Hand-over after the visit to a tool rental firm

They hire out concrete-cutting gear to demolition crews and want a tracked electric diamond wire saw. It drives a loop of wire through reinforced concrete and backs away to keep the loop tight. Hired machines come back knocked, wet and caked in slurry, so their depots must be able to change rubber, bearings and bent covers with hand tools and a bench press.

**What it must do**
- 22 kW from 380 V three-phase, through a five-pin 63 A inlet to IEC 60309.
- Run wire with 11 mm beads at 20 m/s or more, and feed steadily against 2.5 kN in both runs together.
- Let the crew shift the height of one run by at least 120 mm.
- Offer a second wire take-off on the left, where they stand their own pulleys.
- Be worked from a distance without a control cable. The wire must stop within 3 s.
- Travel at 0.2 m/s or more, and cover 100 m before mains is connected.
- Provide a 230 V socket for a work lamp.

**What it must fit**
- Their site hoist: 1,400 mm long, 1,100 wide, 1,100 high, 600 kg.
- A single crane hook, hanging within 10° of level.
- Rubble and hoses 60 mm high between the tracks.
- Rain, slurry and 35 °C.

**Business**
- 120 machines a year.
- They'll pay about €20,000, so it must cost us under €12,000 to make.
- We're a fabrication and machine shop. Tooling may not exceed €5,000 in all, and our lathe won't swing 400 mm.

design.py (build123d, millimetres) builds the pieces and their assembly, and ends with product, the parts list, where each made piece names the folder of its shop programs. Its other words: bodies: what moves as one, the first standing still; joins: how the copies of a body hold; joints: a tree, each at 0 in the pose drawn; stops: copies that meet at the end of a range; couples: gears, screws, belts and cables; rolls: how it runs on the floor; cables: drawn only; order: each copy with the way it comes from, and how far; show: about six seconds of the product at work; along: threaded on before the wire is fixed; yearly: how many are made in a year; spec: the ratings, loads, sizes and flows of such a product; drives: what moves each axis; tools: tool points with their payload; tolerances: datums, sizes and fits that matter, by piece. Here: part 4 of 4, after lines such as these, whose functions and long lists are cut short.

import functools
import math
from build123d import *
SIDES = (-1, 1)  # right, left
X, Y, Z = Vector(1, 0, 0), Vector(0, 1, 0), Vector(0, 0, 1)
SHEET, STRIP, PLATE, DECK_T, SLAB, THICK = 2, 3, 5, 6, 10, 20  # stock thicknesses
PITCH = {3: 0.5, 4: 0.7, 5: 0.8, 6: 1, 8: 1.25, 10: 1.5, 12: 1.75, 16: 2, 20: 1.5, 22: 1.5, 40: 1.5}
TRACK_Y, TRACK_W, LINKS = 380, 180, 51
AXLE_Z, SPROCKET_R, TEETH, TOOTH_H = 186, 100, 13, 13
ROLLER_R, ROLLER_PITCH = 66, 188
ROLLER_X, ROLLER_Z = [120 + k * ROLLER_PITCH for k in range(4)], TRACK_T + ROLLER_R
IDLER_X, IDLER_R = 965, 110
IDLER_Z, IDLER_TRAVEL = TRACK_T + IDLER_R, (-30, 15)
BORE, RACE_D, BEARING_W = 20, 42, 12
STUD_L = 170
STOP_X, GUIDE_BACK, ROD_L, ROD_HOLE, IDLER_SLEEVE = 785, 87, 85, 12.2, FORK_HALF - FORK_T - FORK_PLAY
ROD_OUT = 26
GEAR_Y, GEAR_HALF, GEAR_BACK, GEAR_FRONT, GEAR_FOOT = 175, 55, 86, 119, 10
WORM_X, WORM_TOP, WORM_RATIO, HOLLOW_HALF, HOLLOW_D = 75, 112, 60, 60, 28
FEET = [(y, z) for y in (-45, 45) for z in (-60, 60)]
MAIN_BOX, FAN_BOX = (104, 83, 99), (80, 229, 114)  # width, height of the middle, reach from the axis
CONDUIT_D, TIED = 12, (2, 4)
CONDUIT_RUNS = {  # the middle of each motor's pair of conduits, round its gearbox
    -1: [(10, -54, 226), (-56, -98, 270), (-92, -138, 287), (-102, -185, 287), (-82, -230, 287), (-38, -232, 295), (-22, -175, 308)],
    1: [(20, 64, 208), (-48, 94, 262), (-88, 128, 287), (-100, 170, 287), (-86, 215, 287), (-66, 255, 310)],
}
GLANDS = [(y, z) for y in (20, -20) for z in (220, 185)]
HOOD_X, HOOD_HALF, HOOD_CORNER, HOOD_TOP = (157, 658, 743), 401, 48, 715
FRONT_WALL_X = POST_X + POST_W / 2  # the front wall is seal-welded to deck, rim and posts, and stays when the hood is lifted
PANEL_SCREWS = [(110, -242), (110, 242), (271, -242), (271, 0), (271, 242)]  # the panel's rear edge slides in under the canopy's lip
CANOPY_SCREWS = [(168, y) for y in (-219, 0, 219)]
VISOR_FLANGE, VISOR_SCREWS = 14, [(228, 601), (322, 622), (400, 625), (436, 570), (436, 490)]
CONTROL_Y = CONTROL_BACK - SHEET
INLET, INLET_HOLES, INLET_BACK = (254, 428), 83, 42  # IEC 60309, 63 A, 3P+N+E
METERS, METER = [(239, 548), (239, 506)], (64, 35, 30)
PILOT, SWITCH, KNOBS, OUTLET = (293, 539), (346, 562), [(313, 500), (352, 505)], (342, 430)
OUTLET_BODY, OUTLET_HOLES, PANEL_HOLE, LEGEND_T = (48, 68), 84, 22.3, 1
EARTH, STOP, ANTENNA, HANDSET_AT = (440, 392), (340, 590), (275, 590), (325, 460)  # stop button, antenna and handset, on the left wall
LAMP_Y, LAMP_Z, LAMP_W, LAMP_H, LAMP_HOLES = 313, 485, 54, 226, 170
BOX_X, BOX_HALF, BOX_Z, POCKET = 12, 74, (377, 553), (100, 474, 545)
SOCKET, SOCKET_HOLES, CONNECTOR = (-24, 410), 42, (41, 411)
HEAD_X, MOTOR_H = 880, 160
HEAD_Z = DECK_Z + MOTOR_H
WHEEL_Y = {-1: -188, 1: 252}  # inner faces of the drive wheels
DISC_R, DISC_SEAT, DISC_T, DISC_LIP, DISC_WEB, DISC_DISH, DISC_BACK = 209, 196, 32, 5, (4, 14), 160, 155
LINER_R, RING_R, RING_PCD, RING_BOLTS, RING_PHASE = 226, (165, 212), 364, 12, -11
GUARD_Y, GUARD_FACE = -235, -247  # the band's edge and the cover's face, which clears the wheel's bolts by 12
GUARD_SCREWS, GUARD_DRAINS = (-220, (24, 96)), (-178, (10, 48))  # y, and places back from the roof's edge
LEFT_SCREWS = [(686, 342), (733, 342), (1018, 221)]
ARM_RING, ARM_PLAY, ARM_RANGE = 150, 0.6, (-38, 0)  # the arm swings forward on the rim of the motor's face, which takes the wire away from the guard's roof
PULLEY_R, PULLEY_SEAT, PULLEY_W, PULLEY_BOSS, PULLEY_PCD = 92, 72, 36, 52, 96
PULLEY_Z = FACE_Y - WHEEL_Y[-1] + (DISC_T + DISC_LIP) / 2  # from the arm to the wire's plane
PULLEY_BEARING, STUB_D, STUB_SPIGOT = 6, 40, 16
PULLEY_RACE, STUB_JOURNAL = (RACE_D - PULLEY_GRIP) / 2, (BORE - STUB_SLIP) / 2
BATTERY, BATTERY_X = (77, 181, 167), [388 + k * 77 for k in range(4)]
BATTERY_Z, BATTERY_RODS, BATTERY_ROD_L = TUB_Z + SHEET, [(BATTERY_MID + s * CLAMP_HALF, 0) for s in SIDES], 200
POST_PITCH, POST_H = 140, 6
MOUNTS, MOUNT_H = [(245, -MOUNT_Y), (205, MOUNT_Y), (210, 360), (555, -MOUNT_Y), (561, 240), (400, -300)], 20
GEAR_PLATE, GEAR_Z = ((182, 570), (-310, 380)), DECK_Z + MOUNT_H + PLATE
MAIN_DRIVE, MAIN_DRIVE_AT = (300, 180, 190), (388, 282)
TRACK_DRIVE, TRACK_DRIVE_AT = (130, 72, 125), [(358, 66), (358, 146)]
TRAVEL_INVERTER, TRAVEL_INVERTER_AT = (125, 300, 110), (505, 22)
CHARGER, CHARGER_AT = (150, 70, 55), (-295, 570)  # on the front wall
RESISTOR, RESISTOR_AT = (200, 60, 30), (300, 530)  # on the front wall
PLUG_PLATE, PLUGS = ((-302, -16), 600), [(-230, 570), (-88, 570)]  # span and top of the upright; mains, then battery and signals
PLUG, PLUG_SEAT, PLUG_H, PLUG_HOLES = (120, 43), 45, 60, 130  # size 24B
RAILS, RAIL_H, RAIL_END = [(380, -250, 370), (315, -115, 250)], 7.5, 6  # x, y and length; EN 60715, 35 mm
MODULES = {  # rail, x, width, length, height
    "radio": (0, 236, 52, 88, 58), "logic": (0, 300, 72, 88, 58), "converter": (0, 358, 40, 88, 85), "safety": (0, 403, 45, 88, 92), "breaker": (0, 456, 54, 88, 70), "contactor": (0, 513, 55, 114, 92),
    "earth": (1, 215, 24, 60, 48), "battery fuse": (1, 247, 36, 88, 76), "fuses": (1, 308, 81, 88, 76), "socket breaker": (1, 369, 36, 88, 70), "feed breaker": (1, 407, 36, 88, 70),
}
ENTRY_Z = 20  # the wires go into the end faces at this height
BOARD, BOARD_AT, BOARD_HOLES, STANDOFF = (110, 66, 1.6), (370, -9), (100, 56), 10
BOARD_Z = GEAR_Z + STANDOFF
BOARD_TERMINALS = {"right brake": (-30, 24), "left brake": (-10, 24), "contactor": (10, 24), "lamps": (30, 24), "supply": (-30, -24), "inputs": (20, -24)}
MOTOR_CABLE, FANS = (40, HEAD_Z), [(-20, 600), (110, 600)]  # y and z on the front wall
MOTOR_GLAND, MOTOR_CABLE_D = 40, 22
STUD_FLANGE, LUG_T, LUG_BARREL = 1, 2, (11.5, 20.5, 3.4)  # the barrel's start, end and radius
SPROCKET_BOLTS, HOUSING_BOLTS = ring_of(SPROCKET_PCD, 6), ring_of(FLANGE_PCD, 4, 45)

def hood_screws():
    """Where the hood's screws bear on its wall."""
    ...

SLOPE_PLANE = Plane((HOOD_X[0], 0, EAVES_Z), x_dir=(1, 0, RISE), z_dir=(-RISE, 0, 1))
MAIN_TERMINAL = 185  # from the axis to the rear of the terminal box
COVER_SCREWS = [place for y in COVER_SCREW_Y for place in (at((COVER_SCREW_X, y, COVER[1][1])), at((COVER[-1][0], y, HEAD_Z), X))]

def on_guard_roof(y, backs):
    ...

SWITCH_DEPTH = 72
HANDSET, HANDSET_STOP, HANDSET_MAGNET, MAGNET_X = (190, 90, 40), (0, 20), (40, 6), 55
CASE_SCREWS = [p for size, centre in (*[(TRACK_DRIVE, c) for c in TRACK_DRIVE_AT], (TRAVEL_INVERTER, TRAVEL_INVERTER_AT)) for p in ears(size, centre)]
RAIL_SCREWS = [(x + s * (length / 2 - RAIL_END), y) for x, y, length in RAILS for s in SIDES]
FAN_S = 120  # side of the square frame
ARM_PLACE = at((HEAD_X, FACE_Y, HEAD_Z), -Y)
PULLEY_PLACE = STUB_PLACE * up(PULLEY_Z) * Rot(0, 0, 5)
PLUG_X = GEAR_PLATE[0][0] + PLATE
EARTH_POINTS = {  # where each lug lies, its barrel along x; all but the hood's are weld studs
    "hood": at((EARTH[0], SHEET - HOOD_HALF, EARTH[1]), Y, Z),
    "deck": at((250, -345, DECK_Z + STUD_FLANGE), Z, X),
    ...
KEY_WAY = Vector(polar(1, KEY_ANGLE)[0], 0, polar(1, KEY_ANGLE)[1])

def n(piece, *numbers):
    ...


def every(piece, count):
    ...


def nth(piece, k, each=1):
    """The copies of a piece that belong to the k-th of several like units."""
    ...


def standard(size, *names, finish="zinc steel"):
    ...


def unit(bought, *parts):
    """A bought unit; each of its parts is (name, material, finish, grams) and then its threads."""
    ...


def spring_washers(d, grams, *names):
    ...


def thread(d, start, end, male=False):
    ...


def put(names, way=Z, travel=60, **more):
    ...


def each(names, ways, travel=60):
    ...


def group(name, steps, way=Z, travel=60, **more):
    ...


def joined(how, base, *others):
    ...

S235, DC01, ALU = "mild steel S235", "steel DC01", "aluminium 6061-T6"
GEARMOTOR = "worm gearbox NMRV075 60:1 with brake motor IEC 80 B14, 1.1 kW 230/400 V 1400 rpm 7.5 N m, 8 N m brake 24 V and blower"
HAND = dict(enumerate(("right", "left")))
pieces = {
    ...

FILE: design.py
    **unit("frequency inverter 22 kW 380 V 45 A, with filter, fans, braking chopper and safe torque off", ("Main inverter", "ABS", "dark grey plastic", 11000)),
    **unit("frequency inverter 1.1 kW 230 V 5.5 A, with fan, DC-link terminals and safe torque off", ("Track inverter", "ABS", "dark grey plastic", 1300)),
    **unit("isolated step-up inverter 48 V to 280 V DC, 4 kW, two outputs with blocking diodes, fans and low-voltage cut-out", ("Battery inverter", ALU, "blue paint", 5200)),
    **unit("battery charger 230 V to 48 V 4 A", ("Charger", ALU, "aluminium", 900)),
    **unit("mounting rail EN 60715, 35 x 7.5 x 370", ("Rail", "galvanised steel DX51D", "zinc steel", 125)),
    **unit("mounting rail EN 60715, 35 x 7.5 x 250", ("Short rail", "galvanised steel DX51D", "zinc steel", 85)),
    **unit("clip-on earth terminal block 16 mm2, 10 ways, bonded to its rail", ("Earth terminal", "PA6", "#9bc11c plastic", 110)),
    **unit("clip-on residual-current breaker 16 A 230 V 30 mA, 2 poles, with overload trip", ("Socket breaker", "PA6", "white plastic", 210)),
    **unit("clip-on residual-current breaker 25 A 230 V 30 mA, type F, 2 poles, with overload trip", ("Feed breaker", "PA6", "white plastic", 210)),
    **unit("clip-on fuse holder 60 V DC, 3 ways and a minus terminal, with fuses of 50 A (14 x 51), 6 A and 6 A (10 x 38)", ("Fuse holder", "PA6", "white plastic", 330)),
    **unit("clip-on circuit breaker 63 A 400 V, 3 poles", ("Breaker", "PA6", "white plastic", 380)),
    **unit("clip-on contactor 65 A 400 V, coil 24 V", ("Contactor", "PA6", "grey plastic", 900)),

    **unit("clip-on safety relay 24 V, two channels, manual reset, instant contacts and contacts delayed by 3 s", ("Safety relay", "PA6", "yellow plastic", 300)),
    **unit("clip-on converter 48 V to 24 V 5 A", ("Converter", ALU, "aluminium", 510)),
    **unit("clip-on logic controller 24 V, 8 inputs, 8 outputs, RS-485", ("Logic controller", "PA6", "grey plastic", 240)),
    **unit("clip-on radio receiver 24 V 433 MHz with stop and reset contacts", ("Radio receiver", "PA6", "orange plastic", 200)),
    **unit("axial fan 120 x 120 x 38, 24 V 7 W, 185 m3/h", ("Fan frame", "PBT-GF30", "black plastic", 180), ("Fan rotor", "PBT-GF30", "dark grey plastic", 124), ("Fan leads", "copper", "red plastic", 0.2)),
    **unit("open-pore air filter mat G3, 10 mm, self-adhesive rim", ("Filter mat", "foam", "black foam", 12)),
    **unit("closed-cell EPDM foam sealing tape 10 x 2.4, self-adhesive", ("Panel gasket", "foam", "black foam", 5)),
    **unit("closed-cell EPDM foam sealing tape 22 x 3, self-adhesive", ("Rim seal", "foam", "black foam", 18)),
    **unit("closed-cell EPDM sponge strip 16 x 8, self-adhesive", ("Front seal", "foam", "black foam", 17)),
    **unit("EPDM flat gasket 1.2, self-adhesive", ("Control gasket", "rubber EPDM", "black rubber", 15)),
    **unit("rubber edge trim for 5 mm plate, self-adhesive", ("Edge trim", "rubber", "black rubber", 12)),
    **unit("weld stud M6 x 12, ISO 13918 PT, steel 4.8, copper plated", ("Earth stud", S235, "copper plated steel", 2.29, thread(6, (0, 0, 2), (0, 0, 12), True))),
    **unit("bare ring terminal 10 mm2, M6", ("Earth lug", "copper", "nickel", 4)),
    **unit("nylon cable tie, 4.8 wide, tail left on", ("Cable tie", "PA6", "white plastic", 1.5)),
    **standard(f"ROD M12x{STUD_L}", "Axle stud"),
    **standard(f"ROD M12x{ROD_L}", "Tension rod"),  # bought plain, and plated with its fork
    **standard(f"ROD M8x{BATTERY_ROD_L}", "Battery rod"),
    # Steel screws are class 8.8; those without a lock washer or lock nut get medium thread locker.
    **standard("ISO7040 M8", "Battery nut"),
    **standard("ISO7040 M12", "Axle nut", "Tension nut"),
    **standard("ISO4032 M10", "Housing nut"),
    **standard("ISO2338 10x40", "Motor dowel", finish="steel"),
    **standard("MAGNET {}x{}".format(*HANDSET_MAGNET), "Handset magnet", finish="nickel"),
    **standard("ISO4032 M5", "Inlet nut"),
    **standard("ISO4032 M4", "Lamp nut"),
    **standard("ISO4762 M4x45", "Fan screw"),
    **spring_washers(6, 0.86, "Earth washer", "Hatch washer"),
    **spring_washers(10, 2.6, "Shaft washer", "Gearbox washer", "Housing washer", "Sprocket washer", "Disc washer"),
    **spring_washers(12, 4, "Face washer", "Stub lock washer"),
    **spring_washers(16, 9, "Drive washer", "Motor washer"),
    **standard("ISO4032 M6", "Earth nut"),
    **standard("CLINCH M4", "Frame nut", "Fitting nut", "Fan nut", "Wall nut", "Visor nut"),
    **standard("CLINCH M6", "Hood nut", "Guard nut", "Hatch nut", "Filter nut"),
    **standard("ISO7089 M6", "Panel spacer", "Earth bolt washer"),
    **standard("ISO7089 M12", "Axle washer"),
    **standard("ISO4017 M6x16", "Earth bolt", "Hatch bolt"),
    **standard("ISO4017 M8x20", "Guide bolt"),
    **standard("ISO4017 M10x25", "Gearbox bolt", "Shaft bolt", finish="blackened steel"),  # shaft ends: 25 N m and thread locker; keys carry the torque
    **standard("ISO4017 M12x30", "Face bolt", "Stub bolt"),
    **standard("ISO4017 M16x40", "Drive bolt"),  # 60 N m and thread locker; keys carry the torque
    **standard("ISO4017 M16x50", "Motor bolt"),
    **standard("ISO4017 M16x55", "Clamp bolt", finish="blackened steel"),
    **standard("ISO4762 M3x6", "Board screw"),
    **standard("ISO4762 M5x10", "Inverter screw"),
    **standard("ISO4762 M5x20", "Inlet screw"),
    **standard("ISO4762 M6x10", "Canopy screw", "Filter screw"),
    **standard("ISO4762 M6x12", "Mount screw", "Panel screw", "Cover screw", "Hood screw", "Guard screw"),
    **standard("ISO4762 M8x20", "Post screw", "Left guard screw"),
    **standard("ISO4762 M10x25", "Disc screw"),
    **standard("ISO4762 M10x40", "Housing screw"),
    **standard("ISO4762 M10x35", "Sprocket screw", finish="blackened steel"),
    **standard("ISO7380 M4x8", "Control screw", "Flange screw", "Case screw", "Wall screw", "Socket screw", "Visor screw"),
    **standard("ISO7380 M6x16", "Cheek screw", finish="blackened steel"),
    **standard("ISO7380 M8x20", "Ring screw", finish="blackened steel"),
}

bodies, joints, couples, stops, joins = {"frame": []}, [], [], [], []


def hinge(name, on, point, copies, axis=Y, **more):
    bodies[name] = copies
    joints.append({"name": name, "type": "hinge", "on": on, "moves": name, "at": list(point), "axis": list(axis), **more})


for k, s in enumerate(SIDES):
    hand, y, axle = HAND[k], s * TRACK_Y, 8 + k
    track, sprocket, fork = f"Track-{k + 1}", f"Sprocket-{k + 1}", f"Fork-{k + 1}"
    turning = [c for piece in ("Worm wheel", "Sprocket shaft", "Gearbox key", "Sprocket key", "Sprocket bearing inner ring", "Sprocket hub", "Sprocket") for c in nth(piece, k)]
    hinge(f"{hand} track", "frame", (0, y, AXLE_Z), turning + nth("Sprocket screw", k, 6) + nth("Sprocket washer", k, 6) + [c for piece in ("Shaft cap", "Shaft washer", "Shaft bolt") for c in nth(piece, k, 2)])
    hinge(f"{hand} rotor", "frame", (WORM_X, s * GEAR_Y, AXLE_Z), nth("Worm", k) + nth("Track motor rotor", k), Z)
    couples.append({"follows": f"{hand} rotor", "drive": f"{hand} track", "ratio": WORM_RATIO, "between": nth("Worm", k) + nth("Worm wheel", k), "unit": True})
    for i, x in enumerate(ROLLER_X):
        roller = 4 * k + i
        hinge(f"{hand} roller {i + 1}", "frame", (x, y, ROLLER_Z), nth("Roller", roller) + nth("Bearing outer ring", roller, 2))
    bodies[f"{hand} fork"] = [c for piece in ("Fork", "Tension rod", "Idler sleeve") for c in nth(piece, k)] + nth("Axle stud", axle) + nth("Slot cover", k, 2) + nth("Guide shim", k, 2) + nth("Guide bolt", k, 2) + [c for piece in ("Bearing inner ring", "Circlip", "Axle shim", "Axle nut") for c in nth(piece, axle, 2)]
    bodies[f"{hand} tension nut"] = nth("Tension nut", k)
    run = -IDLER_TRAVEL[0] / PITCH[12] * 360
    joints.append({"name": f"{hand} tension", "type": "slide", "on": "frame", "moves": f"{hand} fork", "at": [IDLER_X, y, IDLER_Z], "axis": list(X), "range": list(IDLER_TRAVEL), "after": {f"{hand} tension nut": run}, "holds_by": [f"Slot cover-{2 * k + 1}", f"Track beam-{k + 1}"]})
    joints.append({"name": f"{hand} tension nut", "type": "screw", "on": f"{hand} fork", "moves": f"{hand} tension nut", "at": [STOP_X + SLAB, y + s * ROD_OUT, IDLER_Z], "axis": list(X), "pitch": PITCH[12], "range": [0, run]})
    stops += [{"joint": f"{hand} tension", "at": end, "between": [f"Axle stud-{axle + 1}", f"Track beam-{k + 1}"]} for end in IDLER_TRAVEL]
    hinge(f"{hand} idler", f"{hand} fork", (IDLER_X, y, IDLER_Z), nth("Idler hub", k) + nth("Idler disc", k) + nth("Bearing outer ring", axle, 2))
    couples.append({"follows": f"{hand} idler", "drive": f"{hand} track", "between": [sprocket, f"Idler disc-{k + 1}"], "belt": track})
    joins += joined("press", f"Idler hub-{k + 1}", f"Idler disc-{k + 1}") + joined("weld", fork, f"Tension rod-{k + 1}")
    joins += joined("weld", f"Track beam-{k + 1}", f"Stop plate-{k + 1}", f"Beam block-{k + 1}", *every("Cross tube", 2))  # MIG fillets, as on the whole chassis
    joins += joined("press", f"Bearing housing-{k + 1}", f"Sprocket bearing outer ring-{k + 1}") + joined("press", f"Sprocket shaft-{k + 1}", f"Sprocket bearing inner ring-{k + 1}")
    joins += joined("weld", "Deck-1", f"Post-{k + 1}", f"Motor rail-{k + 1}") + joined("weld", "Lifting beam-1", f"Post-{k + 1}")
    joins += [[f"{piece}-{k + 1}", base, "weld"] for piece in ("Rear gusset", "Rear strut") for base in ("Rear plate-1", "Tub-1")] + joined("weld", "Cross tube-1", f"Rear strut-{k + 1}")
    joins += joined("press", f"Motor rail-{k + 1}", f"Motor dowel-{k + 1}") + joined("glue", f"Filter frame-{k + 1}", f"Filter mat-{k + 1}") + joined("snap", f"Hood socket-{k + 1}", f"Hood plug-{k + 1}")

for k, (hub, sleeve_copy) in enumerate(zip(every("Roller", 8) + every("Idler hub", 2), every("Roller sleeve", 8) + every("Idler sleeve", 2))):
    joins += joined("press", hub, *nth("Bearing outer ring", k, 2)) + joined("press", sleeve_copy, *nth("Bearing inner ring", k, 2))
joins += joined("press", "Pulley-1", *nth("Bearing outer ring", 10, 2))

WHEEL_PARTS = {"Drive key": 1, "Drive hub": 1, "Drive disc": 1, "Drive liner": 1, "Clamp ring": 1, "Ring screw": RING_BOLTS, "Disc screw": 6, "Disc washer": 6, "Drive cap": 1, "Drive washer": 1, "Drive bolt": 1}
hinge("flywheel", "frame", (HEAD_X, 0, HEAD_Z), n("Main motor rotor") + [c for piece, count in WHEEL_PARTS.items() for c in every(piece, 2 * count)])
hinge("guide arm", "frame", ARM_PLACE.position, ["Arm-1", "Stub axle-1", "Stub washer-1", "Stub lock washer-1", "Stub bolt-1", "Circlip-21", *nth("Bearing inner ring", 10, 2)], -Y, range=list(ARM_RANGE), holds_by=["Clamp washer-1", "Arm-1"])
hinge("guide pulley", "guide arm", PULLEY_PLACE.position, ["Pulley-1", "Pulley liner-1", "Pulley cheek-1", *every("Cheek screw", 4), "Pulley cap-1", *nth("Bearing outer ring", 10, 2)])
for k, fan in enumerate(FANS):
    hinge(f"fan {k + 1}", "frame", (FRONT_WALL_X, *fan), nth("Fan rotor", k), X)
stops += [{"joint": "guide arm", "at": end, "between": ["Arm-1", "Clamp bolt-1"]} for end in ARM_RANGE]

RAIL_MODULES = ["Breaker-1", "Contactor-1", "Safety relay-1", "Converter-1", "Logic controller-1", "Radio receiver-1"]
SHORT_RAIL_MODULES = ["Earth terminal-1", "Battery fuse-1", "Fuse holder-1", "Socket breaker-1", "Feed breaker-1"]
ROOF_NUTS, RAIL_NUTS = every("Hood nut", len(PANEL_SCREWS)), every("Hood nut", len(PANEL_SCREWS + CANOPY_SCREWS))[len(PANEL_SCREWS):]
SPACERS, SOCKET_NUTS = every("Panel spacer", len(PANEL_SCREWS)), n("Fitting nut", 3, 4, 5, 6)
joins += [
    *joined("weld", "Tub-1", "Tub front-1", "Tub step-1", "Rear plate-1", "Deck-1", *every("Cross tube", 2)),
    *joined("weld", "Battery hatch-1", "Battery tray-1"),
    *[[f"Earth stud-{k}", base, "weld"] for k, base in enumerate(("Deck-1", "Control plate-1", "Access panel-1", "Motor cover-1"), 1)],  # capacitor discharge
    *joined("weld", "Deck-1", "Deck skirt-1", "Deck rim-1", "Rear pad-1", "Front pad-1"),
    *joined("weld", "Hood front-1", "Deck-1", "Deck rim-1", *every("Post", 2), "Fan cowl-1", "Cowl lid-1"),  # watertight along the deck and the rim
    *joined("weld", "Fan cowl-1", "Cowl lid-1"),
    *joined("weld", "Electrical plate-1", "Plug plate-1"),
    *joined("weld", "Hood wall-1", "Hood roof-1", "Left shoulder-1", "Right shoulder-1", "Recess edge-1", "Recess sill-1", "Socket box-1", "Canopy rail-1"),  # TIG, ground flush
    *joined("weld", "Hood roof-1", "Left shoulder-1", "Right shoulder-1"),
    *joined("weld", "Recess frame-1", "Recess edge-1", "Recess sill-1"),
    *joined("weld", "Visor-1", "Visor flange-1"),
    *joined("weld", "Socket box-1", "Box shelf-1", *every("Box side", 2)),
    *joined("weld", "Canopy-1", *every("Canopy corner", 2)),
    *joined("weld", "Guard plate-1", "Guard band-1", "Clamp nut-1", *every("Guard post", 2)),
    *joined("weld", "Left guard-1", "Guard back-1", "Rear foot-1", "Front foot-1"),
    *joined("press", "Hood roof-1", *ROOF_NUTS),
    *joined("press", "Canopy rail-1", *RAIL_NUTS),
    *joined("press", "Recess frame-1", *every("Frame nut", 6)),
    *joined("press", "Hood wall-1", *every("Visor nut", len(VISOR_SCREWS))),
    *joined("press", "Control plate-1", *every("Fitting nut", 2)),
    *joined("press", "Socket box-1", *SOCKET_NUTS),
    *joined("press", "Tub-1", *every("Hatch nut", 6)),
    *joined("press", "Guard cover-1", *every("Guard nut", 2)),
    *joined("press", "Hood front-1", *every("Fan nut", 8), *every("Wall nut", 4), *every("Filter nut", 4)),
    *joined("press", "Pulley-1", "Pulley cap-1"),
    *joined("snap", "Control plate-1", *every("Meter", 2)),
    *joined("snap", "Rail-1", *RAIL_MODULES),
    *joined("snap", "Short rail-1", *SHORT_RAIL_MODULES),
    *joined("press", "Inlet sleeve-1", "Inlet flange-1", *every("Inlet pin", 5)),  # inlet, meters and lamps come assembled
    *[[f"Meter window-{k}", f"Meter-{k}", "glue"] for k in (1, 2)],
    *[[f"{colour} lens-{k}", f"Lamp base-{k}", "glue"] for k in (1, 2) for colour in ("Red", "Amber", "Clear")],
    *joined("glue", "Deck rim-1", "Rim seal-1"),
    *joined("glue", "Hood front-1", "Front seal-1"),
    *joined("glue", "Recess frame-1", "Control gasket-1"),
    *joined("glue", "Handset-1", *every("Handset magnet", 2)),
    *joined("magnet", "Hood wall-1", *every("Handset magnet", 2)),
    *joined("glue", "Hood roof-1", "Panel gasket-1", *SPACERS),
    *joined("glue", "Electrical plate-1", "Edge trim-1"),
]


def wheel_steps(k, way, sleeve_copy):
    """The bearings and the sleeve of a roller or idler."""
    first, second = [[f"Bearing inner ring-{2 * k + i}", f"Bearing outer ring-{2 * k + i}"] for i in (1, 2)]
    return [put(first, way, 30), put(sleeve_copy, -way, 130), put(second, -way, 40), *each(nth("Circlip", k, 2), (way, -way), 30)]


def axle_steps(k, way, washers):
    return [put(nth("Axle shim", k, 2), -Z, 90), put(nth("Axle stud", k), way, 200), *each(washers, (way, -way), 30), *each(nth("Axle nut", k, 2), (way, -way), 30)]


def side_steps(k):
    hand, way, axle = HAND[k], SIDES[k] * Y, 8 + k
    steps = []
    for roller in range(4 * k, 4 * k + 4):
        steps += group(f"roller {roller + 1}", [{"put": nth("Roller", roller)}, *wheel_steps(roller, way, nth("Roller sleeve", roller))], -Z, 120) + axle_steps(roller, way, nth("Axle washer", roller, 2))
    steps += group(f"{hand} fork", [{"put": nth("Fork", k)}, put(nth("Tension rod", k), -X, 30), put(nth("Tension nut", k), -X, 90)], X, 290)
    steps += group(f"{hand} idler", [{"put": nth("Idler hub", k)}, put(nth("Idler disc", k), way, 80), *wheel_steps(axle, way, nth("Idler sleeve", k))], X, 180) + axle_steps(axle, way, nth("Slot cover", k, 2))
    steps += [put(nth("Guide shim", k, 2), -Z, 90), *each(nth("Guide bolt", k, 2), (way, -way), 30)]
    counts = {"Gearbox output bearing": 2, "Gearbox seal": 2, "Track motor bearing": 2}
    gearmotor = [c for name, piece in pieces.items() if piece.get("bought") == GEARMOTOR for c in nth(name, k, counts.get(name, 1))]
    shaft = [{"put": nth("Sprocket shaft", k)}, put(nth("Gearbox key", k), X, 20)]
    drive = [
        {"put": gearmotor},
        *group(f"{hand} shaft", shaft, way, 180),
        put(nth("Bearing housing", k), way, 160),
        put(nth("Housing washer", k, 4), way, 20),
        *each(nth("Housing nut", k, 4), [Vector(x, 0, -SIDES[k] * z).normalized() for x, z in HOUSING_BOLTS], 60),
        put(nth("Housing screw", k, 4), way, 50),
        put(nth("Sprocket bearing inner ring", k) + nth("Sprocket bearing outer ring", k), way, 90),
        put(nth("Sprocket key", k), X, 20),
        put(nth("Sprocket hub", k), way, 70),
        put(nth("Sprocket", k), way, 50),
        put(nth("Sprocket washer", k, 6), way, 20),
        put(nth("Sprocket screw", k, 6), way, 50),
        *each(nth("Shaft cap", k, 2), (-way, way), 20),
        *each(nth("Shaft washer", k, 2), (-way, way), 20),
        *each(nth("Shaft bolt", k, 2), (-way, way), 40),
    ]
    steps += group(f"{hand} drive", drive, -X, 300)
    for piece, lift in (("Gearbox washer", 5), ("Gearbox bolt", 28)):
        steps += [{"put": [copy], "path": [list(-X * lift), list(Y * (40 if y > 0 else -40))]} for copy, (y, _) in zip(nth(piece, k, 4), FEET)]
    steps += [{"put": nth("Track", k), "in_place": "wound"}]  # an endless track, levered on with the idler drawn back and then tensioned
    return steps + [{"put": nth("Cable tie", k, 2), "in_place": "tied"}]


def wheel_mounting(k):
    way = SIDES[k] * Y
    wheel = [{"put": nth("Drive hub", k)}, put(nth("Drive disc", k), way, 40), put(nth("Disc washer", k, 6), way, 30), put(nth("Disc screw", k, 6), way, 40), put(nth("Drive liner", k), way, 40), put(nth("Clamp ring", k), way, 20), put(nth("Ring screw", k, RING_BOLTS), way, 30)]
    return [put(nth("Drive key", k), KEY_WAY, 20), *group(f"{HAND[k]} drive wheel", wheel, way, 110), put(nth("Drive cap", k), way, 20), put(nth("Drive washer", k), way, 20), put(nth("Drive bolt", k), way, 50)]


def earth_way(name):
    return Plane(EARTH_POINTS[name]).z_dir


def earth_steps(name):
    return [put(nth(piece, list(EARTH_POINTS).index(name)), earth_way(name), 20) for piece in ("Earth lug", "Earth washer", "Earth nut")]


def stud_step(name):
    return put(nth("Earth stud", list(EARTH_POINTS).index(name) - 1), earth_way(name), 20)


def filter_steps(k):
    frame = [{"put": nth("Filter frame", k)}, put(nth("Filter mat", k), SIDES[k] * Y, 20)]
    return [*group(f"{HAND[k]} filter", frame, X, 310), put(nth("Filter screw", k, 2), X, 20)]


ROOF_WAY = Plane(on_guard_roof(*GUARD_SCREWS)[0]).z_dir
order = [
    {"put": n("Tub")},
    put(every("Hatch nut", 6), Z, 20),
    put(every("Cross tube", 2), Y, 650),
    put(n("Tub front"), X, 270),
    put(n("Rear plate"), -X),
    put(n("Tub step"), -X),
    *each(every("Rear gusset", 2) + every("Rear strut", 2), (-Y, Y) * 2, 160),
    *group("deck", [{"put": n("Deck")}, put(every("Motor rail", 2), -Z), put(n("Deck skirt"), -Z), put(n("Deck rim")), put(every("Post", 2)), put(n("Lifting beam")), stud_step("deck")]),
    *group("front wall", [{"put": n("Hood front")}, put(every("Fan nut", 8) + every("Wall nut", 4), X, 15), put(every("Filter nut", 4), -X, 15), put(n("Fan cowl"), X), put(n("Cowl lid"), X)], X, 430),
    put(n("Rear pad") + n("Front pad")),
    *[step for k in (0, 1) for step in group(f"{HAND[k]} beam", [{"put": nth("Track beam", k)}, put(nth("Stop plate", k), -Z, 130), put(nth("Beam block", k))], SIDES[k] * Y, 150)],
    put(every("Gland", 4), -X, 30),
    put(every("Motor dowel", 2), Z, 40),
    put(n("Motor gland"), -X, 30),
    {"put": n("Gland nut"), "path": [list(X * 14), list(-Z * 60), list(X * 420)]},
    *[put([f"Fan {part}-{k}" for part in ("frame", "rotor", "leads")], -X) for k in (1, 2)],
    put(every("Fan screw", 8), -X, 50),
    put(n("Rim seal"), Z, 380),
    put(n("Front seal"), X, 20),
    *earth_steps("deck"),
    *side_steps(0),
    *side_steps(1),
    *group(
        "cutting head",
        [
            {"put": ["Main motor frame-1", "Main motor stator-1", "Main motor rotor-1", "Main motor cowl-1", *every("Main motor bearing", 2)]},
            *group(
                "guide arm",
                [
                    {"put": n("Arm")},
                    put(n("Stub axle"), -Y, 40),
                    put(n("Stub washer"), Y, 20),
                    put(n("Stub lock washer"), Y, 20),
                    put(n("Stub bolt"), Y, 50),
                    *group("pulley", [{"put": n("Pulley")}, put(n("Pulley liner"), -Y), put(n("Pulley cheek"), -Y), put(every("Cheek screw", 4), -Y, 30), put(["Bearing inner ring-21", "Bearing outer ring-21"], Y, 30), put(["Bearing inner ring-22", "Bearing outer ring-22"], -Y, 30)], -Y),
                    put(n("Circlip", 21), -Y, 20),
                    put(n("Pulley cap"), -Y, 20),
                ],
                -Y,
                120,
            ),
            *group("guard", [{"put": n("Guard plate")}, put(n("Clamp nut") + every("Guard post", 2), -Y), put(n("Guard band"), -Y, 110)], -Y, 120),
            put(every("Face washer", 4), -Y, 20),
            put(every("Face bolt", 4), -Y, 50),
            put(n("Clamp washer"), Y, 20),
            put(n("Clamp bolt"), Y, 70),
            *wheel_mounting(0),
            *wheel_mounting(1),
        ],
        Z,
        480,
    ),
    *[{"put": nth(piece, k, 2), "path": [[0, 0, lift], [s * 50, 0, 0], [0, 0, 420]]} for piece, lift in (("Motor washer", 10), ("Motor bolt", 52)) for k, s in enumerate(SIDES)],
    *group("motor cover", [{"put": n("Motor cover")}, stud_step("motor cover"), *earth_steps("motor cover")], Z, 220),
    *each(every("Cover screw", 4), [Plane(place).z_dir for place in COVER_SCREWS], 20),
    put(every("Rubber mount", len(MOUNTS)), Z, 20),
    {
        "group": "electrical plate",
        "steps": [
            {"put": n("Electrical plate")},
            put(n("Plug plate")),
            put(n("Edge trim"), Z, 20),
            put(["Main inverter-1", *every("Track inverter", 2), "Battery inverter-1", "Rail-1", "Short rail-1"]),
            put(every("Inverter screw", 4) + every("Case screw", len(CASE_SCREWS + RAIL_SCREWS)), Z, 240),
            put(RAIL_MODULES + SHORT_RAIL_MODULES),
            {"put": every("Hood socket", 2), "path": [list(X * 10), list(Z * 80)]},
            {"put": every("Socket screw", 4), "path": [list(X * 70), list(Z * 80)]},
            put(every("Standoff", 4), Z, 20),
            put(n("Output board"), Z, 20),
            put(every("Board screw", 4), Z, 20),
        ],
    },
    {"put": ["@electrical plate"], "path": [list(Z * 20), list(-X * 10), list(Z * 380)]},
    put(every("Mount screw", len(MOUNTS)), Z, 360),
    {"put": n("Charger") + n("Braking resistor"), "path": [list(-X * 10), list(Z * 330)]},
    {"put": every("Wall screw", 4), "path": [list(-X * 65), list(Z * 330)]},
    *group(
        "hood",
        [
            {"put": n("Hood wall")},
            put(every("Visor nut", len(VISOR_SCREWS)), Y, 15),
            put(n("Left shoulder")),
            put(n("Right shoulder")),
            *group("roof", [{"put": n("Hood roof")}, put(ROOF_NUTS, -SLOPE_PLANE.z_dir, 15)]),
            *group("recess", [{"put": n("Recess frame")}, put(every("Frame nut", 6), Y, 15), put(n("Recess edge"), -Y), put(n("Recess sill"), -Y)], Y),
            *group("socket box", [{"put": n("Socket box")}, put(SOCKET_NUTS, X, 150), put(n("Box shelf"), X, 160), *each(every("Box side", 2), (-Y, Y))], -X),
            *group("canopy rail", [{"put": n("Canopy rail")}, put(RAIL_NUTS, -Z, 15)], -X),
            put(n("Grommet"), Z, 20),
            *[put([f"{piece}-{k}" for piece in ("Lamp base", "Red lens", "Amber lens", "Clear lens")], -X) for k in (1, 2)],
            put(every("Lamp nut", 4), X, 20),
            put(n("Auxiliary socket"), -X),
            put(n("Flange screw", 3, 4, 5, 6), -X, 20),
            put(n("Battery connector"), -X),
            put(n("Panel nut", 4), X, 180),
            put(n("Stop button") + n("Antenna"), Y, 70),
            put(n("Panel nut", 5, 6), -Y, 60),
            put(n("Earth bolt washer"), -Y, 20),
            put(n("Earth bolt"), -Y, 30),
            *earth_steps("hood"),
            put(n("Control gasket"), -Y, 70),
            put(["Panel gasket-1", *SPACERS], SLOPE_PLANE.z_dir, 10),
        ],
        Z,
        420,
    ),
    *each(every("Hood screw", 10), [Plane(place).z_dir for place in hood_screws()], 20),
    *group("visor", [{"put": n("Visor")}, put(n("Visor flange"), Y)], -Y),
    put(every("Visor screw", len(VISOR_SCREWS)), -Y, 20),
    put(n("Eye seat"), Z, 20),
    put(n("Eye bolt"), Z, 40),
    *filter_steps(0),
    *filter_steps(1),
    {"group": "guard cover", "steps": [{"put": n("Guard cover")}, put(every("Guard nut", 2), -ROOF_WAY, 15)]},
    {"put": ["@guard cover"], "path": [list(-Y * 45), list(X * 480)]},
    put(every("Guard screw", 2), ROOF_WAY, 20),
    put(every("Post screw", 2), -Y, 30),
    {"group": "left guard", "steps": [{"put": n("Left guard")}, put(n("Guard back"), -Z), put(n("Rear foot"), Y), put(n("Front foot"), -Y)]},
    {"put": ["@left guard"], "path": [list(Z * 2), list(X * 45), list(Z * 450)]},
    put(every("Left guard screw", len(LEFT_SCREWS)), Z, 40),
    *group(
        "control plate",
        [
            {"put": n("Control plate")},
            put(every("Fitting nut", 2), Y, 15),
            stud_step("control plate"),
            *earth_steps("control plate"),
            put(["Inlet flange-1", "Inlet sleeve-1", *every("Inlet pin", 5)], -Y),
            put(every("Inlet screw", 4), -Y, 30),
            put(every("Inlet nut", 4), Y),
            *[put(nth("Meter", k) + nth("Meter window", k), -Y) for k in (0, 1)],
            put(every("Legend plate", 3), -Y, 20),
            put(["Pilot lamp-1", *every("Selector", 2), "Travel breaker-1"], -Y, 70),
            put(every("Panel nut", 3), Y),
            put(n("Flange screw", 1, 2), -Y, 20),
            put(n("Main switch"), Y, 30),
            put(["Main switch plate-1", "Main switch handle-1"], -Y, 30),
        ],
        -Y,
        150,
    ),
    put(every("Control screw", 6), -Y, 20),
    *[{"put": nth("Hood plug", k), "path": [list(X * 60), list(Y * (60 - y)), list(Z * 200)]} for k, (y, _) in enumerate(PLUGS)],
    *group("canopy", [{"put": n("Canopy")}, *each(every("Canopy corner", 2), [(Z + s * Y - X).normalized() for s in (1, -1)], 30)], Z, 80),
    put(every("Canopy screw", 3), Z, 20),
    {"group": "access panel", "steps": [{"put": n("Access panel")}, stud_step("access panel"), *earth_steps("access panel")]},
    {"put": ["@access panel"], "path": [list(SLOPE_PLANE.x_dir * 82), [0, 0, 150]]},
    put(every("Panel screw", len(PANEL_SCREWS)), SLOPE_PLANE.z_dir, 20),
    *group("handset", [{"put": n("Handset") + n("Handset stop")}, put(every("Handset magnet", 2), -Y, 20)], Y),
    *group(  # from below, with the machine on blocks
        "battery pack",
        [
            {"put": n("Battery hatch")},
            put(n("Battery tray")),
            put(every("Battery rod", 2), Z, 30),
            put(every("Battery nut", 2), -Z, 30),
            put(every("Battery", 4)[::2], Z, 200),
            put(every("Battery", 4)[1::2], Z, 200),
            put(n("Battery clamp"), Z, 40),
            put(n("Battery nut", 3, 4), Z, 40),
        ],
        -Z,
        220,
    ),
    put(every("Hatch washer", 6), -Z, 20),
    put(every("Hatch bolt", 6), -Z, 30),
]


def cable(d, finish, *stations):
    """A cable on the frame. A station is a point, or an end: a list of (point, way) that leads away from its terminal."""
    first, *between, last = stations
    stops = [*first, *[s if isinstance(s, list) else (Vector(s), None) for s in between], *[(p, -way) for p, way in reversed(last)]]
    points = [Vector(p) for p, _ in stops]
    ways = [way or ((points[k] - points[k - 1]).normalized() + (points[k + 1] - points[k]).normalized()).normalized() for k, (_, way) in enumerate(stops)]
    return {"d": d, "finish": finish, "through": [["frame", list(p), list(way)] for p, way in zip(points, ways)]}


def end(point, way):
    return [(Vector(point), way)]


def terminal(name, side, across=0, bend=22):
    """Out of a rail device's end face and upward; side 1 faces left."""
    rail, x, _, length, _ = MODULES[name]
    entry = Vector(x + across, RAILS[rail][1] + side * length / 2, GEAR_Z + ENTRY_Z)
    return [(entry, side * Y), (entry + (side * Y + Z) * bend, Z), (entry + side * Y * bend + Z * (bend + 35), Z)]


def on_board(name):
    """On top of a terminal block, where the sheath ends."""
    return end(Vector(*BOARD_AT, BOARD_Z + BOARD[2] + 14) + Vector(BOARD_TERMINALS[name]), Z)


def behind(point, depth, aside=0, above=0):
    return end((point[0] + aside, CONTROL_Y + depth, point[1] + above), Y)


def plug(k, across):
    return end((PLUG_X + PLUG_SEAT + PLUG_H, PLUGS[k][0] + across, PLUGS[k][1]), X)


def socket(k, across):
    """Down out of its housing, then forward over the rails."""
    entry = Vector(PLUG_X + PLUG_SEAT / 2, PLUGS[k][0] + across, PLUGS[k][1] - PLUG[1] / 2)
    return [(entry, -Z), (entry + (X - Z) * 45, X)]


def link(d, finish, a, b, top=0, aside=0):
    """A bow between two ends that both face up."""
    p, q = a[-1][0], b[-1][0]
    crown = (p + q) / 2
    return cable(d, finish, a, (crown.X, crown.Y + aside, top or max(p.Z, q.Z) + min((q - p).length / 2, 45)), b)


POWER, SIGNAL, EARTHING, NEUTRAL, DC = "black rubber", "grey plastic", "#9bc11c plastic", "blue plastic", "red plastic"
CORES = {-18: "brown plastic", 0: "black plastic", 18: "grey plastic"}
DRIVE_SIDE = MAIN_DRIVE_AT[1] - MAIN_DRIVE[1] / 2
TRACK_DRIVE_X, TRACK_DRIVE_TOP = [TRACK_DRIVE_AT[0][0] + s * TRACK_DRIVE[0] / 2 for s in SIDES], GEAR_Z + TRACK_DRIVE[2]
TRAVEL_REAR, TRAVEL_TOP = TRAVEL_INVERTER_AT[0] - TRAVEL_INVERTER[0] / 2, GEAR_Z + TRAVEL_INVERTER[2]
CHARGER_FACE = Vector(FRONT_WALL_X - CHARGER[2], *CHARGER_AT)
POLES = {s: [Vector(x, s * POST_PITCH / 2, BATTERY_Z + BATTERY[2] + POST_H) for x in BATTERY_X] for s in SIDES}


def on_drive(x, z):
    return end((x, DRIVE_SIDE, z), -Y)


def earth_lead(name, *stations):
    """From the barrel of its lug."""
    lug = EARTH_POINTS[name] * Pos(LUG_BARREL[1], 0, LUG_BARREL[2])
    return cable(7.5, EARTHING, end(lug.position, Plane(lug).x_dir), *stations)


def box_gland(box, s):
    return end((WORM_X + 13 - box[2], s * GEAR_Y + box[0] / 2 + 12, AXLE_Z + WORM_TOP + box[1] + 18), Y)


def conduit(inside, s, box, rising):
    """From the electrical plate through the tub and a gland in its rear plate, round the gearbox and up to a box on the motor."""
    upper = box is MAIN_BOX
    y, z = GLANDS[2 * (s < 0) + (not upper)]
    through = [[Vector(GEAR_FRONT + x, y, z), -X] for x in (25, SLAB, -20)]
    run = [Vector(p) + Z * (upper - 0.5) * CONDUIT_D for p in CONDUIT_RUNS[s]]
    return cable(CONDUIT_D, POWER, *inside, *through, (GEAR_FRONT - 35, y, z), *run, *rising, box_gland(box, s))


# Supply rails
#   400 V 3~, 63 A: inlet, main switch, mains plug, breaker, contactor, main inverter (45 A), main motor (43 A, thermistor in its cable); 16 mm2.
#   230 V, 25 A: one phase and the neutral behind the main switch, feed breaker, the mains inputs of both track inverters; 4 mm2.
#     They take 4 A together while feeding, 16 A at rated travel and 24 A at their peak. On the mains the battery gives them nothing.
#   230 V, 16 A: a second phase, socket breaker, then the blue socket and the charger (1 A); 2.5 mm2. The charger's 190 W cover the 120 W of the 24 V rail.
#   48 V, 100 A: four batteries in series, a double-insulated lead to the 125 A fuse under the access panel, travel breaker, battery inverter;
#     25 mm2. It takes 50 A at rated travel and 76 A at the peak, with the batteries down to 44 V. Behind the breaker, the fuse holder feeds
#     the orange connector (50 A, 10 mm2), the charger (6 A) and the converter (6 A).
#   280 V DC, 14 A: battery inverter, through a blocking diode each, to the DC links of the track inverters (5.2 A each at the peak, 2.9 kW in all);
#     the rectified mains stand higher and take over by themselves. Track motors 4.6 A each; 1.5 mm2.
#   24 V, 5 A: converter, logic controller, radio receiver, safety relay, output board (3.4 A), meters, pilot lamp and fans (0.6 A); 0.75 mm2.
#   Returns: the neutral goes through the main switch and the mains plug to the socket breaker, 16 mm2, and on to the feed breaker, 4 mm2.
#     The 48 V minus goes from the battery inverter's stud to the fuse holder's minus terminal, 25 mm2, for connector, charger and converter.
#   Earth: the inlet's earth goes through the mains plug to the earth terminal, which bonds the electrical plate. Hood, chassis, control plate,
#     access panel and motor cover each have a masked stud and a lead; the motors have an earth core in their cables.
# Every lead of the hood and the control plate ends in one of the two plugs under the access panel.
# Outputs of the board: each track's brake with its blower (1.3 A), the contactor's coil (0.3 A), the tail lamps (0.4 A).
# Inputs of the logic controller: selectors, radio receiver, and each inverter's current over RS-485.
# Either stop button, on the hood or the handset, or the loss of the radio link opens the safety relay. At once the output board loses its 24 V,
# so the contactor drops and the brakes close, the track inverters lose their torque, and the main inverter brakes the wheels into the resistor:
# 3.7 kJ in 2 s at 36 N m. Its safe torque off follows after 3 s. The handset resets the relay.
cables = [
    cable(18, POWER, behind(INLET, INLET_BACK, 0, 14), (280, -296, 482), (318, -262, 510), behind(SWITCH, SWITCH_DEPTH, 12, -16)),
    cable(18, POWER, behind(SWITCH, SWITCH_DEPTH, 8, 14), (338, -266, 574), plug(0, -20)),
    cable(16, POWER, socket(0, 40), (380, -186, 503), (436, -184, 484), terminal("breaker", 1)),
    *[link(7.5, finish, terminal("breaker", -1, across, 26)[:2], terminal("contactor", -1, across)[:2], aside=across - 18) for across, finish in CORES.items()],
    cable(16, POWER, terminal("contactor", 1, 0, 26), (506, -150, 520), (462, -40, 548), (425, 120, 545), on_drive(420, 540)),
    cable(MOTOR_CABLE_D, POWER, on_drive(490, HEAD_Z), (512, 76, HEAD_Z), [Vector(FRONT_WALL_X - 34, *MOTOR_CABLE), X], [Vector(FRONT_WALL_X + 12, *MOTOR_CABLE), X], end((HEAD_X - MAIN_TERMINAL - 20, *MOTOR_CABLE), -X)),
    cable(8, POWER, end((MAIN_DRIVE_AT[0] + MAIN_DRIVE[0] / 2, RESISTOR_AT[0], 520), X), end((FRONT_WALL_X - RESISTOR[2], RESISTOR_AT[0], 520), -X)),
    cable(7.5, EARTHING, behind(INLET, INLET_BACK, 20, -8), (300, -312, 470), (340, -300, 520), (336, -262, 545), plug(0, 0)),
    cable(7.5, EARTHING, socket(0, 52), (268, -168, 478), (232, -166, 462), terminal("earth", -1, -5)),
    earth_lead("hood", (436, -372, 470), (420, -300, 560), (360, -232, 578), plug(0, 10)),
    earth_lead("control plate", (392, -360, 540), (396, -290, 590), (356, -222, 594), plug(0, 20)),
    earth_lead("access panel", (320, 20, 630), (385, -60, 620), (380, -160, 605), (340, -198, 580), plug(0, 30)),  # long enough to lay the panel aside
    earth_lead("deck", (300, -340, 362), (318, -322, 420), (296, -300, 478), (250, -240, 470), (226, -185, 462), terminal("earth", -1, 5)),
    earth_lead("motor cover", (782, 42, 635), (752, 40, 590), end((745, 40, HEAD_Z + 52), Z)),
    *[link(5, CORES[across], terminal("breaker", 1, across), terminal(name, -1, 9), top) for name, across, top in (("socket breaker", -18, 478), ("feed breaker", 18, 466))],
    cable(8, POWER, terminal("socket breaker", 1, -9), (340, -100, 484), (300, -190, 490), socket(0, 20)),
    cable(8, POWER, end((BOX_X + 28, *SOCKET), X), (130, -10, 418), (200, 8, 450), (300, -10, 590), (350, -130, 600), (325, -186, 574), plug(0, 42)),
    cable(7, POWER, terminal("socket breaker", 1, 9), (410, -120, 520), (490, -262, 535), end(CHARGER_FACE + Z * -40, -X)),
    *[cable(9, POWER, terminal("feed breaker", 1, across), (410 + across, -30, 500), (414, y - 45, 536), end((415, y, TRACK_DRIVE_TOP), Z)) for across, (_, y) in zip((-9, 9), TRACK_DRIVE_AT)],
    *[link(9.5, DC, end(POLES[s][k], Z), end(POLES[s][k + 1], Z), 305) for k, s in enumerate((1, -1, 1))],
    # Both battery leads lie in a bight beside the batteries, so that the hatch can be let down.
    cable(9.5, DC, end(POLES[-1][0], Z), (384, -100, 305), (365, -130, 260), (325, -125, 190), (275, -80, 215), (246, -10, 300), [Vector(246, 0, 375), Z], (246, -12, 425), (246, -42, 428), terminal("battery fuse", 1)[:1]),
    cable(9.5, POWER, end(POLES[-1][3], Z), (612, -100, 305), (570, -140, 250), (440, -156, 170), (300, -150, 165), (240, -80, 225), (220, -8, 300), [Vector(220, 0, 375), Z], (240, -2, 455), (285, -22, 480), (282, -40, 502), socket(1, 48)),
    cable(9.5, DC, terminal("battery fuse", -1), (268, -168, 470), (290, -146, 492), socket(1, -48)),
    *[cable(9.5, finish, end((OUTLET[0] + across, CONTROL_Y + 55, OUTLET[1] + above), Y), (350 + across, -300, 480 + above), (385 + across, -220, 535 + above / 2), (360 + across, -140 + k * 10, 560), plug(1, k * 10 - 46)) for k, (finish, across, above) in enumerate(((DC, -14, 26), (POWER, 14, 26), (DC, -14, 8), (POWER, 14, 8)))],
    *[cable(9.5, finish, socket(1, across), (400, PLUGS[1][0] + across, 512), (450, PLUGS[1][0] + across, 514), end((480, PLUGS[1][0] + across, TRAVEL_TOP), Z)) for finish, across in ((DC, -12), (POWER, 0))],
    cable(9.5, DC, socket(1, -30), (300, -140, 490), terminal("fuses", -1)),
    *[cable(8, POWER, end((TRAVEL_REAR, y, GEAR_Z + 60), -X), end((TRACK_DRIVE_X[1], y, GEAR_Z + 60), X)) for _, y in TRACK_DRIVE_AT],
    link(5, DC, terminal("fuses", 1, 27), terminal("converter", 1, -9), 478),
    cable(6, DC, terminal("fuses", 1), (350, -110, 530), (480, -270, 565), end(CHARGER_FACE + Z * -10, -X)),
    cable(13, DC, terminal("fuses", 1, -27), (292, -58, 478), socket(1, 20)),
    cable(13, DC, end((BOX_X + 14, *CONNECTOR), X), (HOOD_X[0], CONNECTOR[0], 430), (235, 40, 490), (330, 10, 555), (335, -36, 570), plug(1, 42)),
    cable(4, POWER, end((ANTENNA[0], HOOD_HALF - 14, ANTENNA[1]), -Y), (310, 200, 600), (345, -10, 590), plug(1, 30)),
    cable(5, SIGNAL, end((STOP[0], HOOD_HALF - 47, STOP[1]), -Y), (345, 150, 590), (355, -20, 580), plug(1, 22)),
    *[cable(4, SIGNAL, behind(point, depth), (point[0], -312 + 12 * (k > 2), point[1] + 12), (302 + k * 12, -286, 584 + k * 4), (330 + k * 5, -200, 610 + k * 4), (335 + k * 5, -110, 595), plug(1, k * 4 - 4)) for k, (point, depth) in enumerate([*[(p, METER[2]) for p in METERS], (PILOT, 40 - LEGEND_T), *[(p, 36 - LEGEND_T) for p in KNOBS]])],
    *[cable(5, SIGNAL, end((HOOD_X[0], s * LAMP_Y, LAMP_Z), X), (HOOD_X[0] + 22, s * (LAMP_Y + 4), LAMP_Z + 8), (215, s * LAMP_Y, 585), (290, s * 220 - 30, 612), (340, s * 40 - 90, 598), plug(1, 16)) for s in SIDES],
    cable(4, POWER, socket(1, -40), (276, -170, 480), terminal("radio", 1, 9)),
    cable(9, SIGNAL, socket(1, -20), (296, -150, 484), terminal("logic", 1, -9)),
    cable(5, SIGNAL, socket(1, 10), (350, -130, 492), terminal("safety", 1, -9)),
    cable(5, SIGNAL, socket(1, 34), (360, -20, 470), on_board("lamps")),
    *[conduit([end((TRACK_DRIVE_X[0], y, 450), -X), (250, y * 0.6 + 12, 425), [Vector(236, y * 0.6 + 8, 368), -Z], (226, y * 0.4 + s * 10, 290), (190, s * 22, 228)], s, MAIN_BOX, rising) for s, (_, y), rising in zip(SIDES, TRACK_DRIVE_AT, ([(-16, -100, 322), (-12, -72, 362)], [(-34, 282, 366)]))],
    conduit([on_board("left brake"), (338, 12, 448), (268, 20, 452), (228, 62, 420), [Vector(219, 70, 368), -Z], (216, 50, 260), (185, 22, 196)], 1, FAN_BOX, [(-50, 290, 385), (-35, 290, 481), (-28, 272, 530)]),
    conduit([on_board("right brake"), (312, 14, 430), (258, 18, 424), [Vector(232, 22, 368), -Z], (228, 0, 260), (185, -20, 196)], -1, FAN_BOX, [(-32, -98, 318), (-38, -82, 420), (-30, -82, 505)]),
    *[cable(4, DC, end((FRONT_WALL_X - 1, y, z - FAN_S / 2 - 12), -Z), (598, y - 4, 510), (560, y - 40, 545), (480, -150, 540), (385, -182, 490), terminal("converter", 1, 9)) for y, z in FANS],
    *[link(4, SIGNAL, terminal(a, side, -9, 14), terminal(b, side, 9, 14)) for a, b, side in (("converter", "safety", -1), ("logic", "converter", -1), ("radio", "logic", -1), ("radio", "safety", 1))],
    link(5, DC, terminal("safety", 1, 9, 16), on_board("supply"), 474),
    link(6, SIGNAL, terminal("logic", 1, 27, 16), on_board("inputs"), 482),
    link(4, SIGNAL, on_board("contactor"), terminal("contactor", 1, -18, 14), 520),
    *[link(5, SIGNAL, terminal(name, 1, 9, 16), end((x, y, TRACK_DRIVE_TOP), Z), 535) for name, x in (("safety", 335), ("logic", 315)) for _, y in TRACK_DRIVE_AT],
    *[cable(5, SIGNAL, terminal(name, 1, -9, 16), (x, -110, 528), (x, 90, 548), on_drive(x, 545)) for name, x in (("safety", 385), ("logic", 360))],
    cable(7.5, NEUTRAL, socket(0, 10), (310, -212, 512), (350, -194, 482), terminal("socket breaker", -1, -9)),
    link(5, NEUTRAL, terminal("socket breaker", -1, -9, 15)[:2], terminal("feed breaker", -1, -9, 15)[:2], aside=3),
    cable(9.5, POWER, end((480, PLUGS[1][0], TRAVEL_TOP), Z), (450, -112, 545), (385, -156, 535), (340, -168, 490), terminal("fuses", -1, 27, 28)[:2]),
]


def crawl(distance):
    turns = {f"{hand} track": SPROCKET_R for hand in HAND.values()} | {f"{hand} roller {i}": ROLLER_R for hand in HAND.values() for i in range(1, 5)}
    return {"roll": distance, **{joint: math.degrees(distance / r) for joint, r in turns.items()}}

product = {
    "name": "Tracked diamond wire saw, 22 kW",
    "yearly": 120,
    "pieces": pieces,
    "bodies": bodies,
    "joins": joins,
    "joints": joints,
    "stops": stops,
    "couples": couples,
    "drives": [
        *[{"joint": f"{hand} track", "by": nth("Track motor stator", k) + nth("Track motor rotor", k), "rated": 200, "peak": 300, "speed": 140, "brake": True} for k, hand in HAND.items()],
        {"joint": "flywheel", "by": ["Main motor stator-1", "Main motor rotor-1"], "rated": 210, "peak": 315, "speed": 6000},
    ],
    "rolls": {"along": [1, 0, 0], "wheels": []},
    "tools": [{"on": "Drive liner-1", "at": [HEAD_X, WHEEL_Y[-1] - (DISC_T + DISC_LIP) / 2, HEAD_Z], "payload_kg": 0}],
    "tolerances": {
        "Pulley": {"features": [{"at": [PULLEY_RACE, 0, s * (PULLEY_BEARING + BEARING_W / 2)], "size": "JS7"} for s in SIDES]},
        "Stub axle": {"features": [{"at": [STUB_JOURNAL, 0, PULLEY_Z], "size": "h6"}]},
    },
    "cables": cables,
    "order": order,
    "show": [
        {"move": {"guide arm": -24}, "seconds": 1},
        {"move": {"guide arm": 0}, "seconds": 1},
        {"move": {"flywheel": 2160, "guide pulley": 2160 * LINER_R / PULLEY_R, "fan 1": 3600, "fan 2": 3600, **crawl(-300)}, "seconds": 4, "steady": True},
    ],
    "spec": {
        "grams": 500000,
        "size": [1200, None, 950],
        "volts": 380,
        "watts": 22000,
        "loads": [
            {"joint": "flywheel", "newton_metres": 210},
            *[{"joint": f"{hand} track", "newton_metres": 200} for hand in HAND.values()],
            {"on": "Drive disc-1", "newtons": 2500, "way": list(X)},  # both runs of the wire
            {"on": "Pulley-1", "newtons": 1100, "way": list(-Z)},  # the slack run, turned through a right angle
            {"on": "Sprocket-1", "newtons": 6000, "way": list(X)},  # the track's tension and the peak pull
            {"on": "Guard cover-1", "newtons": 250, "way": list(Y), "at": [HEAD_X, GUARD_FACE, HEAD_Z]},  # a knee
            {"on": "Eye bolt-1", "newtons": 5500, "way": list(Z)},
        ],
    },
}
